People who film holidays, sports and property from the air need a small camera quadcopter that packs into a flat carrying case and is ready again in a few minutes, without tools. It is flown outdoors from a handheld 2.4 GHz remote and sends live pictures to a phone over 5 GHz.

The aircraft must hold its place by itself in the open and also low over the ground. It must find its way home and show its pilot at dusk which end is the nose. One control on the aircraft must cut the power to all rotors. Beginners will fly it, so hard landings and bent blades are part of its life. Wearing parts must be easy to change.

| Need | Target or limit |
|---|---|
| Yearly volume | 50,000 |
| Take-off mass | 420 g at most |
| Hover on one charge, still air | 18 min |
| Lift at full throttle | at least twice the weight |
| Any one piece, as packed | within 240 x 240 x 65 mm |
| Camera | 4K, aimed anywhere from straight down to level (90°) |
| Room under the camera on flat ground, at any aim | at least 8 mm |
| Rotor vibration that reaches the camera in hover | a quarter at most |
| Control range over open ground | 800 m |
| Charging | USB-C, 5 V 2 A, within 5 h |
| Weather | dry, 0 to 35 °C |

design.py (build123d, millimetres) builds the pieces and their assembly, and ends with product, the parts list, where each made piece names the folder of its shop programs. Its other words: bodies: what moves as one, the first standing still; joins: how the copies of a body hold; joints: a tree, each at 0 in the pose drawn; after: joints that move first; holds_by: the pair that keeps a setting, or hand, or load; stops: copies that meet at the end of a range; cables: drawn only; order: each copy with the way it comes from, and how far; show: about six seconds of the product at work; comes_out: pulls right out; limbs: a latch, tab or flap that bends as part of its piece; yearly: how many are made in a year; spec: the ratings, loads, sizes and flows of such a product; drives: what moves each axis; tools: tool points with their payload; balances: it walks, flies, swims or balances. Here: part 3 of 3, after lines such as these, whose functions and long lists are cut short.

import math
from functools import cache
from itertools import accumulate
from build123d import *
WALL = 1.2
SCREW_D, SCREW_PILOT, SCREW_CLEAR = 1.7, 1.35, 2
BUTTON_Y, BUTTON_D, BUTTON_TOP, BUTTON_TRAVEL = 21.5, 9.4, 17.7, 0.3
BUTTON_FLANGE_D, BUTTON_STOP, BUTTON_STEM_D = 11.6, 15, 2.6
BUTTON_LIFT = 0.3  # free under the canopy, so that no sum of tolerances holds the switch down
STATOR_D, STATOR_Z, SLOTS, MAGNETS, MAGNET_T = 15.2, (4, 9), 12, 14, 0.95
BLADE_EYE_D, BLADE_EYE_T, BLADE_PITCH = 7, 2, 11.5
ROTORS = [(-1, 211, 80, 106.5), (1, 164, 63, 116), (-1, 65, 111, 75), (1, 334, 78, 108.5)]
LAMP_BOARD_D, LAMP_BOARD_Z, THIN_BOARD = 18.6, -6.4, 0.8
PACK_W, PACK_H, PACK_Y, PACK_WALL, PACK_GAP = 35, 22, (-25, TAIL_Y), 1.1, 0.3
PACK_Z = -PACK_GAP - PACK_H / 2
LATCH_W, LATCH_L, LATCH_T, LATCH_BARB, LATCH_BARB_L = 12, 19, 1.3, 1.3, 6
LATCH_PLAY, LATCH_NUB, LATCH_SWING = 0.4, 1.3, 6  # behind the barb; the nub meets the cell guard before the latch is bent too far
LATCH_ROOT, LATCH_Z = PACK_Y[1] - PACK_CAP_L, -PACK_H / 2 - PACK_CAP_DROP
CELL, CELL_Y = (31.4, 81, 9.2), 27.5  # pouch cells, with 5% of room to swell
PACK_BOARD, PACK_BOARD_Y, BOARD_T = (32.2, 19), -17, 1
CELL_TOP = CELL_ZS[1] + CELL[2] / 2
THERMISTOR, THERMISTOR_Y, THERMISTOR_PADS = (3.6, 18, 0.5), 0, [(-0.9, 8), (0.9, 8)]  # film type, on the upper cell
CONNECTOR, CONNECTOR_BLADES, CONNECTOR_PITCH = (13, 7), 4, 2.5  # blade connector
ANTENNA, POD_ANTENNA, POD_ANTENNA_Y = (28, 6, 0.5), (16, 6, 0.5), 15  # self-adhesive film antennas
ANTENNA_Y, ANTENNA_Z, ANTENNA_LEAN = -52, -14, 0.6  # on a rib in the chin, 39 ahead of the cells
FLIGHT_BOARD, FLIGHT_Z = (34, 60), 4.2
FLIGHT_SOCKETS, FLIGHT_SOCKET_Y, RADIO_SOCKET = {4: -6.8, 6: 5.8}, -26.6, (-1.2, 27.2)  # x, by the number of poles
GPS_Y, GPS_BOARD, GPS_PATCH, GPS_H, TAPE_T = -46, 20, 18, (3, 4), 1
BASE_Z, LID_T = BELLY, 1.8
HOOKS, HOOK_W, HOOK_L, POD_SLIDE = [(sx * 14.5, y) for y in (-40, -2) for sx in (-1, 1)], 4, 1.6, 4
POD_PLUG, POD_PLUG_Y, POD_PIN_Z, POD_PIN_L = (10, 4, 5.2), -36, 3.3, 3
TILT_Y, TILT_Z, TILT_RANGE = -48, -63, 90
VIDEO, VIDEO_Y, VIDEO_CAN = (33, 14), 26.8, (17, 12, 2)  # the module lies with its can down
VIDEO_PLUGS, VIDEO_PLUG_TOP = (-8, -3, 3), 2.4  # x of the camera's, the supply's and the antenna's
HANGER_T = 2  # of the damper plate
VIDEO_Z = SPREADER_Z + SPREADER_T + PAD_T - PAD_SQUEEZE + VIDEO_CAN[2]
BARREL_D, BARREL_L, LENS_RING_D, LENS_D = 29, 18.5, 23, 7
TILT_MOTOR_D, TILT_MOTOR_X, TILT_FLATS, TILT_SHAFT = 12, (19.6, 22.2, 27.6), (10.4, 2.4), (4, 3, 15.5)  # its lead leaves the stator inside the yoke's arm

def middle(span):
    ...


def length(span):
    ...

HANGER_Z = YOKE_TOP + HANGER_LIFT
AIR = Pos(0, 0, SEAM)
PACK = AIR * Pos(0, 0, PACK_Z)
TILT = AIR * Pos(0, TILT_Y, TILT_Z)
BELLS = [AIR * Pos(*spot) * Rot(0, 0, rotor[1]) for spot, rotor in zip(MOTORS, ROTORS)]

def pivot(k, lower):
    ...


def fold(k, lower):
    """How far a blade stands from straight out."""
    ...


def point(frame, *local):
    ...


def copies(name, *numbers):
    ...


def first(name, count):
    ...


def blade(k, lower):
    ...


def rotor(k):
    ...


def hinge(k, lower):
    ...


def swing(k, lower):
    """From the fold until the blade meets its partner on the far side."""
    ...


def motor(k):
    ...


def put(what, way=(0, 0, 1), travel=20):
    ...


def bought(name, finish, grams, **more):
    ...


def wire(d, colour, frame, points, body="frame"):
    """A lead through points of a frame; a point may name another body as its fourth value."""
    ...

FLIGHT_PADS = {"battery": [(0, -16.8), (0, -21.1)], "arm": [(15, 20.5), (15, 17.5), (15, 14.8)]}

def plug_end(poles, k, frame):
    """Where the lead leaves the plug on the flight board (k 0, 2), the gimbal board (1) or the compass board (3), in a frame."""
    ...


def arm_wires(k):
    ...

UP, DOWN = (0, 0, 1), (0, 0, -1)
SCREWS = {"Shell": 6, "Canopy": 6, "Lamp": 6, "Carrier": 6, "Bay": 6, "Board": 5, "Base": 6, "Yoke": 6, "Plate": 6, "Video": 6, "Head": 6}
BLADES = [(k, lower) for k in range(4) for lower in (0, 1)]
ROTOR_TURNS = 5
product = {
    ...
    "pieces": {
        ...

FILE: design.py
        "Camera module": bought("camera module 4K with M8 lens, 3.3 V 0.3 W", "#15161c plastic", 4.5),
        "Flow camera": bought("optical flow camera module 3.3 V 20 mA", "#15161c plastic", 0.6),
        "Motor screw": {"bought": "ISO7045 M2x4"},
        **{f"{name} screw": {"bought": f"TAPPING {SCREW_D}x{shank}"} for name, shank in SCREWS.items()},
    },
    "bodies": {
        "frame": ["Lower shell-1"],
        **{rotor(k): [f"Motor bell-{k + 1}", f"Motor magnets-{k + 1}", *copies("Blade screw", 2 * k + 1, 2 * k + 2)] for k in range(4)},
        **{hinge(k, lower): [blade(k, lower)] for k, lower in BLADES},
        "head": ["Head front-1", "Head back-1", "Lens ring-1", "Camera module-1", "Tilt rotor-1", "Idler outer ring-1", *first("Head screw", 4)],
        "button": ["Power button-1", "Switch plunger-1"],
        "pack": ["Pack case-1", "Pack lid-1", "Cell guard-1", "Cell-1", "Cell-2", "Thermistor-1", "Pack board-1", "Pack socket-1", "Charging socket-1"],
    },
    "joins": [
        *[[skid, "Lower shell-1", "snap"] for skid in first("Skid", 2)],
        ["Power switch-1", "Flight board-1", "solder"],
        *[[f"{name}-pole socket-{k}", board, "solder"] for name in ("Four", "Six") for k, board in ((1, "Flight board-1"), (2, "Gimbal board-1"))],
        ["Four-pole socket-3", "Flight board-1", "solder"],
        ["Four-pole socket-4", "Compass board-1", "solder"],
        ["Compass board-1", "Board carrier-1", "glue"],  # on its two pins: no steel lies near it
        ["GPS tape-1", "Board carrier-1", "glue"],
        ["GPS receiver-1", "GPS tape-1", "glue"],
        ["Radio antenna-1", "Lower shell-1", "glue"],
        ["Video antenna-1", "Damper plate-1", "glue"],
        ["Pod socket-1", "Lower shell-1", "glue"],  # its pocket takes the push and pull of the plug
        ["Pack lid-1", "Pack case-1", "weld"],  # ultrasonic; the energy directors stand into the lid by as much as melts
        *[[cell, "Pack board-1", "solder"] for cell in first("Cell", 2)],
        ["Pack socket-1", "Pack board-1", "solder"],
        ["Charging socket-1", "Pack board-1", "solder"],
        ["Pod plug-1", "Gimbal board-1", "solder"],
        ["Flow camera-1", "Gimbal board-1", "solder"],
        ["Pod lid-1", "Lower shell-1", "snap"],
        *[[damper, plate, "snap"] for damper in first("Damper", 4) for plate in ("Pod base-1", "Damper plate-1")],
        ["Lens ring-1", "Head front-1", "glue"],
        ["Cell guard-1", "Pack case-1", "glue"],  # this and the next three by double-sided tape
        ["Cell-1", "Cell guard-1", "glue"],
        ["Cell-2", "Cell-1", "glue"],
        ["Thermistor-1", "Cell-2", "glue"],
        ["Thermal pad-1", "Heat spreader-1", "glue"],
        ["Idler inner ring-1", "Idler pin-1", "press"],
        ["Tilt rotor-1", "Head front-1", "glue"],  # the flats carry the torque; a drop on each takes up their play
        ["Tilt stator-1", "Yoke bottom-1", "glue"],
    ],
    "joints": [
        *[{"name": rotor(k), "type": "hinge", "on": "frame", "moves": rotor(k), "at": point(BELLS[k], 0, 0, middle(STATOR_Z)), "axis": UP} for k in range(4)],
        *[{"name": hinge(k, lower), "type": "hinge", "on": rotor(k), "moves": hinge(k, lower), "at": point(pivot(k, lower), 0, 0, BLADE_EYE_T / 2), "axis": UP, "range": sorted((0, swing(k, lower))), "holds_by": "load"} for k, lower in BLADES],
        {"name": "camera tilt", "type": "hinge", "on": "frame", "moves": "head", "at": point(TILT, 0, 0, 0), "axis": [-1, 0, 0], "range": [0, TILT_RANGE]},
        # The switch's dome returns the button. Its plunger goes along through the button's free lift
        {"name": "power button", "type": "slide", "on": "frame", "moves": "button", "at": point(AIR, 0, BUTTON_Y, BUTTON_STOP), "axis": DOWN, "range": [-BUTTON_LIFT, BUTTON_TRAVEL], "holds_by": ["Power switch-1", "Switch plunger-1"]},
        {"name": "pack", "type": "slide", "on": "frame", "moves": "pack", "at": point(PACK, 0, middle(PACK_Y), 0), "axis": [0, 1, 0], "range": [0, length(PACK_Y)], "comes_out": True, "after": {"pack latch": LATCH_SWING}},
    ],
    "limbs": [{"name": "pack latch", "of": "Pack case-1", "box": [[-LATCH_W / 2 - 0.2, LATCH_ROOT - LATCH_L - 0.2, LATCH_Z - LATCH_BARB - 0.2], [LATCH_W / 2 + 0.2, LATCH_ROOT - 0.2, LATCH_Z + LATCH_T + LATCH_NUB + 0.2]],
               "at": point(PACK, 0, LATCH_ROOT, LATCH_Z + LATCH_T / 2), "axis": [-1, 0, 0], "range": [0, LATCH_SWING]}],
    "stops": [
        *[{"joint": hinge(k, lower), "at": end, "between": [blade(k, lower), blade(k, 1 - lower)]} for k, lower in BLADES for end in (0, swing(k, lower))],
        {"joint": "power button", "at": -BUTTON_LIFT, "between": ["Power button-1", "Canopy-1"]},
        {"joint": "power button", "at": BUTTON_TRAVEL, "between": ["Switch plunger-1", "Power switch-1"]},
        {"joint": "pack", "at": 0, "between": ["Pack case-1", "Lower shell-1"]},
    ],
    # Direct drive, 4.3 mN m an ampere: 3.2 A for good, 5.8 A for some seconds. Hover takes 7,200 rpm, 11 mN m and 2.6 A a motor;
    # full throttle gives 11,000 rpm and 830 g of lift. The motors are cooled by their own spin and the propellers' wash.
    # After some seconds of full throttle the flight board cuts all four back together, to a mean of 14 mN m.
    "drives": [
        *[{"joint": rotor(k), "by": [f"Motor stator-{k + 1}", f"Motor bell-{k + 1}"], "rated": 0.014, "peak": 0.025, "speed": 66000, "brake": False} for k in range(4)],
        {"joint": "camera tilt", "by": ["Tilt stator-1", "Tilt rotor-1"], "rated": 0.003, "peak": 0.006, "speed": 30, "brake": False},
    ],
    "tools": [{"on": "Camera module-1", "at": point(TILT, 0, 0, -BARREL_L), "payload_kg": 0}],  # the lens; the pod is the only payload

    # Rails: 7.4 V from the two cells, through the pack board's 30 A fuse and protection, the blade connector and the flight board's main switch, 7 A in hover and 24 A at most;
    #   3.3 V from a regulator on the flight board (0.4 A), on each speed controller (0.03 A) and on the gimbal board (0.5 A); 5 V 1.4 A from USB to the pack's charger, which balances the cells and reads the thermistor on them.
    # Rotor motors: three half bridges of the speed controller in their arm (6 A), by three phase wires; back-EMF in place of an encoder; no brake.
    # Speed controllers: plus, minus and a throttle lead from the flight board. Lamps: two leads from the speed controller, which lights them while it has a throttle signal.
    # Gyroscope, barometer and radio are on the flight board; GPS and compass each reach it by a plugged lead, the antenna by coax.
    # Pod: 7.4 V and a serial line by the pod's plug to the gimbal board, which drives the tilt motor (0.6 A), reads its Hall sensor and the flow camera, and feeds the video module; the camera's lead passes through the idler pin.
    # Stop: the power button opens the main switch, which takes the supply from all drives; held for 7 s it does so without the controller. Pulling the pack isolates everything.
    # The leads in the arms and from the bay are soldered, all from above. A lead of several cores is one cable
    "cables": [
        *[lead for k in range(4) for lead in arm_wires(k)],
        wire(2.3, "red", AIR, [(CONNECTOR_PITCH, -28.4, PACK_Z + CONNECTOR[1] / 2), (2.6, -27.9, -2.6), (2.6, -24.6, 1.2), (1.9, -20, 2.2), (*FLIGHT_PADS["battery"][0], FLIGHT_Z)]),
        wire(2.3, "black", AIR, [(-CONNECTOR_PITCH, -28.4, PACK_Z + CONNECTOR[1] / 2), (-2.2, -27.8, -2.4), (-1.1, -25, 1.8), (*FLIGHT_PADS["battery"][1], FLIGHT_Z)]),
        *[wire(0.6, colour, AIR * Pos(k - 1.5, 0), [plug_end(4, 2, AIR), (7.6, 35, 6.2), (1, 46.5, 3.8), plug_end(4, 3, AIR)]) for k, colour in enumerate(("white", "yellow", "black", "red"))],
        wire(1.2, "black", AIR, [(0, -31, BASE_Z + POD_PLUG[2]), (-1, -33, -15), (-4, -34, -6), (-6.4, -34.4, 0.6), (-6.8, -34, 4.4), plug_end(4, 0, AIR)]),
        wire(1.4, "white", AIR, [(FLIGHT_SOCKETS[6], GPS_Y + GPS_BOARD / 2, WALL + TAPE_T + GPS_H[0] - THIN_BOARD / 2), plug_end(6, 0, AIR)]),
        wire(0.8, "grey", AIR, [(*RADIO_SOCKET, FLIGHT_Z + BOARD_T + 1.2), (-1.8, 32, 6), (-5.5, 35.4, 4.4), (-9.4, 32, 2.6), (-10, 24, 2), (-10, -22, 2), (-10.8, -30.5, 2), (-13.4, -36.5, 1.5), (-14, -42, -3), (-10, -48, -11), (-5, ANTENNA_Y + ANTENNA[2], ANTENNA_Z)]),
        wire(1.4, "black", TILT, [plug_end(4, 1, TILT), (-2.6, 25.6, 29.4), (-2, 24.4, 26), (-2, 26, 17), (-2.6, 26.6, 8), (VIDEO_PLUGS[1], VIDEO_Y, VIDEO_Z + VIDEO_PLUG_TOP)]),
        wire(1.2, "black", TILT, [plug_end(6, 1, TILT), (2.6, 25.6, 29.4), (2, 24.4, 26), (2, 26, 17), (6, 26.5, 8.5), (14, 28, 4.4), (20, 28, -0.5), (22.7, 22.5, -3), (22.6, 15, -2), (22.9, 9.5, -0.4), (TILT_MOTOR_X[1] + 0.75, TILT_MOTOR_D / 2, 0)]),
        wire(0.8, "grey", TILT, [(VIDEO_PLUGS[2], VIDEO_Y, VIDEO_Z + VIDEO_PLUG_TOP), (1.2, 26.4, 8), (0, 26, 17), (0, 24, 21.6), (0, 20, 22), (0, POD_ANTENNA_Y + 1, HANGER_Z + HANGER_T + POD_ANTENNA[2])]),
        wire(1, "black", TILT, [(VIDEO_PLUGS[0], 30, VIDEO_Z + VIDEO_PLUG_TOP), (-10.5, 30.4, 3.2), (-15, 30.6, 2.2), (-20, 28, -0.5), (-22.6, 22.5, -3), (-22.6, 14, -1.5), (-23.1, 6.5, 0), (-24.8, 2.4, 0), (-22, 0, 0), (-16, 0, 0, "head"), (-11, 0, 1.7, "head"), (-4.7, 0, 1.8, "head")]),
        *[wire(0.4, "black", PACK, [(x, THERMISTOR_Y - THERMISTOR[1] / 2, CELL_TOP + THERMISTOR[2] / 2), (x, CELL_Y - CELL[1] / 2 - 0.5, CELL_TOP + 0.3), (x, PACK_BOARD_Y, z)], "pack") for x, z in THERMISTOR_PADS],
    ],
    "order": [
        put("Lower shell-1"),
        put("Pod socket-1", travel=35),
        put("Radio antenna-1", (0, 1, 0), 6),
        put("Bay plug-1", travel=30),
        put(first("Bay screw", 2)),
        *[put(motor(k)) for k in range(4)],
        put(first("Motor screw", 12), DOWN),
        put(first("Front lamp board", 2) + first("Rear lamp board", 2), DOWN),
        put(first("Lamp cover", 4), DOWN),
        put(first("Lamp screw", 8), DOWN),
        put(first("Speed controller", 4)),
        put("Board carrier-1"),
        put(first("Carrier screw", 6)),
        {"group": "flight", "steps": [put("Flight board-1"), put(["Power switch-1", "Switch plunger-1"]), put(["Four-pole socket-1", "Four-pole socket-3", "Six-pole socket-1"])]},
        put("@flight"),
        put(first("Board screw", 4)),
        {"group": "compass", "steps": [put("Compass board-1"), put("Four-pole socket-4")]},
        put("@compass"),
        put("GPS tape-1"),
        put(["GPS receiver-1", "GPS patch-1"]),
        {"group": "top", "steps": [put("Canopy-1"), put("Power button-1", DOWN), put("Upper shell-1", DOWN), put(first("Canopy screw", 4), DOWN)]},
        put("@top", travel=30),
        put(first("Shell screw", 12), DOWN),
        put(first("Skid", 2), DOWN, 10),
        {"group": "idler", "steps": [put(["Idler inner ring-1", "Idler outer ring-1"]), put("Idler pin-1", (-1, 0, 0))]},  # the camera's lead is threaded through it while the head is open
        {"group": "head", "steps": [put("Head front-1"), put("Lens ring-1", DOWN), put("Camera module-1"), put(["Tilt stator-1", "Tilt rotor-1"]), put("@idler"), put("Head back-1"), put(first("Head screw", 4))]},
        {"group": "hanger", "steps": [put("Damper plate-1"), put(first("Damper", 4)), put("Video antenna-1")]},
        {"group": "gimbal board", "steps": [put("Gimbal board-1"), put("Pod plug-1"), put(["Flow camera-1", "Four-pole socket-2", "Six-pole socket-2"], DOWN)]},
        {"group": "pod", "steps": [put("Yoke bottom-1"), put("Heat spreader-1"), put("Thermal pad-1"), put("Video module-1"), put(first("Video screw", 2)), put("@head", travel=30), put("Yoke top-1"), put(first("Yoke screw", 2), travel=30),
                                   put("@hanger"), put(first("Plate screw", 3)), put("Pod base-1"), put("@gimbal board"), put("Pod lid-1"), put(first("Base screw", 4))]},
        {"put": ["@pod"], "path": [[0, -POD_SLIDE, 0], [0, 0, -20]]},
        {"group": "pack board", "steps": [put("Pack board-1"), put(["Pack socket-1", "Charging socket-1"], (0, -1, 0))]},
        {"group": "cells", "steps": [put("Cell-1"), put("Cell-2"), put("@pack board", (0, -1, 0)), put("Thermistor-1")]},
        {"group": "pack", "steps": [put("Pack case-1"), put("Cell guard-1"), put("@cells"), put("Pack lid-1")]},
        put("@pack", (0, 1, 0), 100),
        put([blade(k, 1) for k in range(4)]),
        put([blade(k, 0) for k in range(4)]),
        put(first("Blade screw", 8)),
    ],
    "show": [
        {"move": {"power button": BUTTON_TRAVEL}, "seconds": 0.2},
        {"move": {"power button": 0}, "seconds": 0.2},
        {"light": True, "seconds": 0.2},
        {"move": {"camera tilt": TILT_RANGE, **{hinge(k, lower): -fold(k, lower) for k, lower in BLADES}}, "seconds": 1.4},
        {"move": {"camera tilt": 20, **{rotor(k): ROTORS[k][0] * 360 * ROTOR_TURNS / 2 for k in range(4)}}, "seconds": 2, "steady": True},
        {"move": {"camera tilt": TILT_RANGE, **{rotor(k): ROTORS[k][0] * 360 * ROTOR_TURNS for k in range(4)}}, "seconds": 2, "steady": True},
    ],
    "spec": {"grams": 370, "volts": 7.4, "watts": 52, "run_hours": 0.3},
}
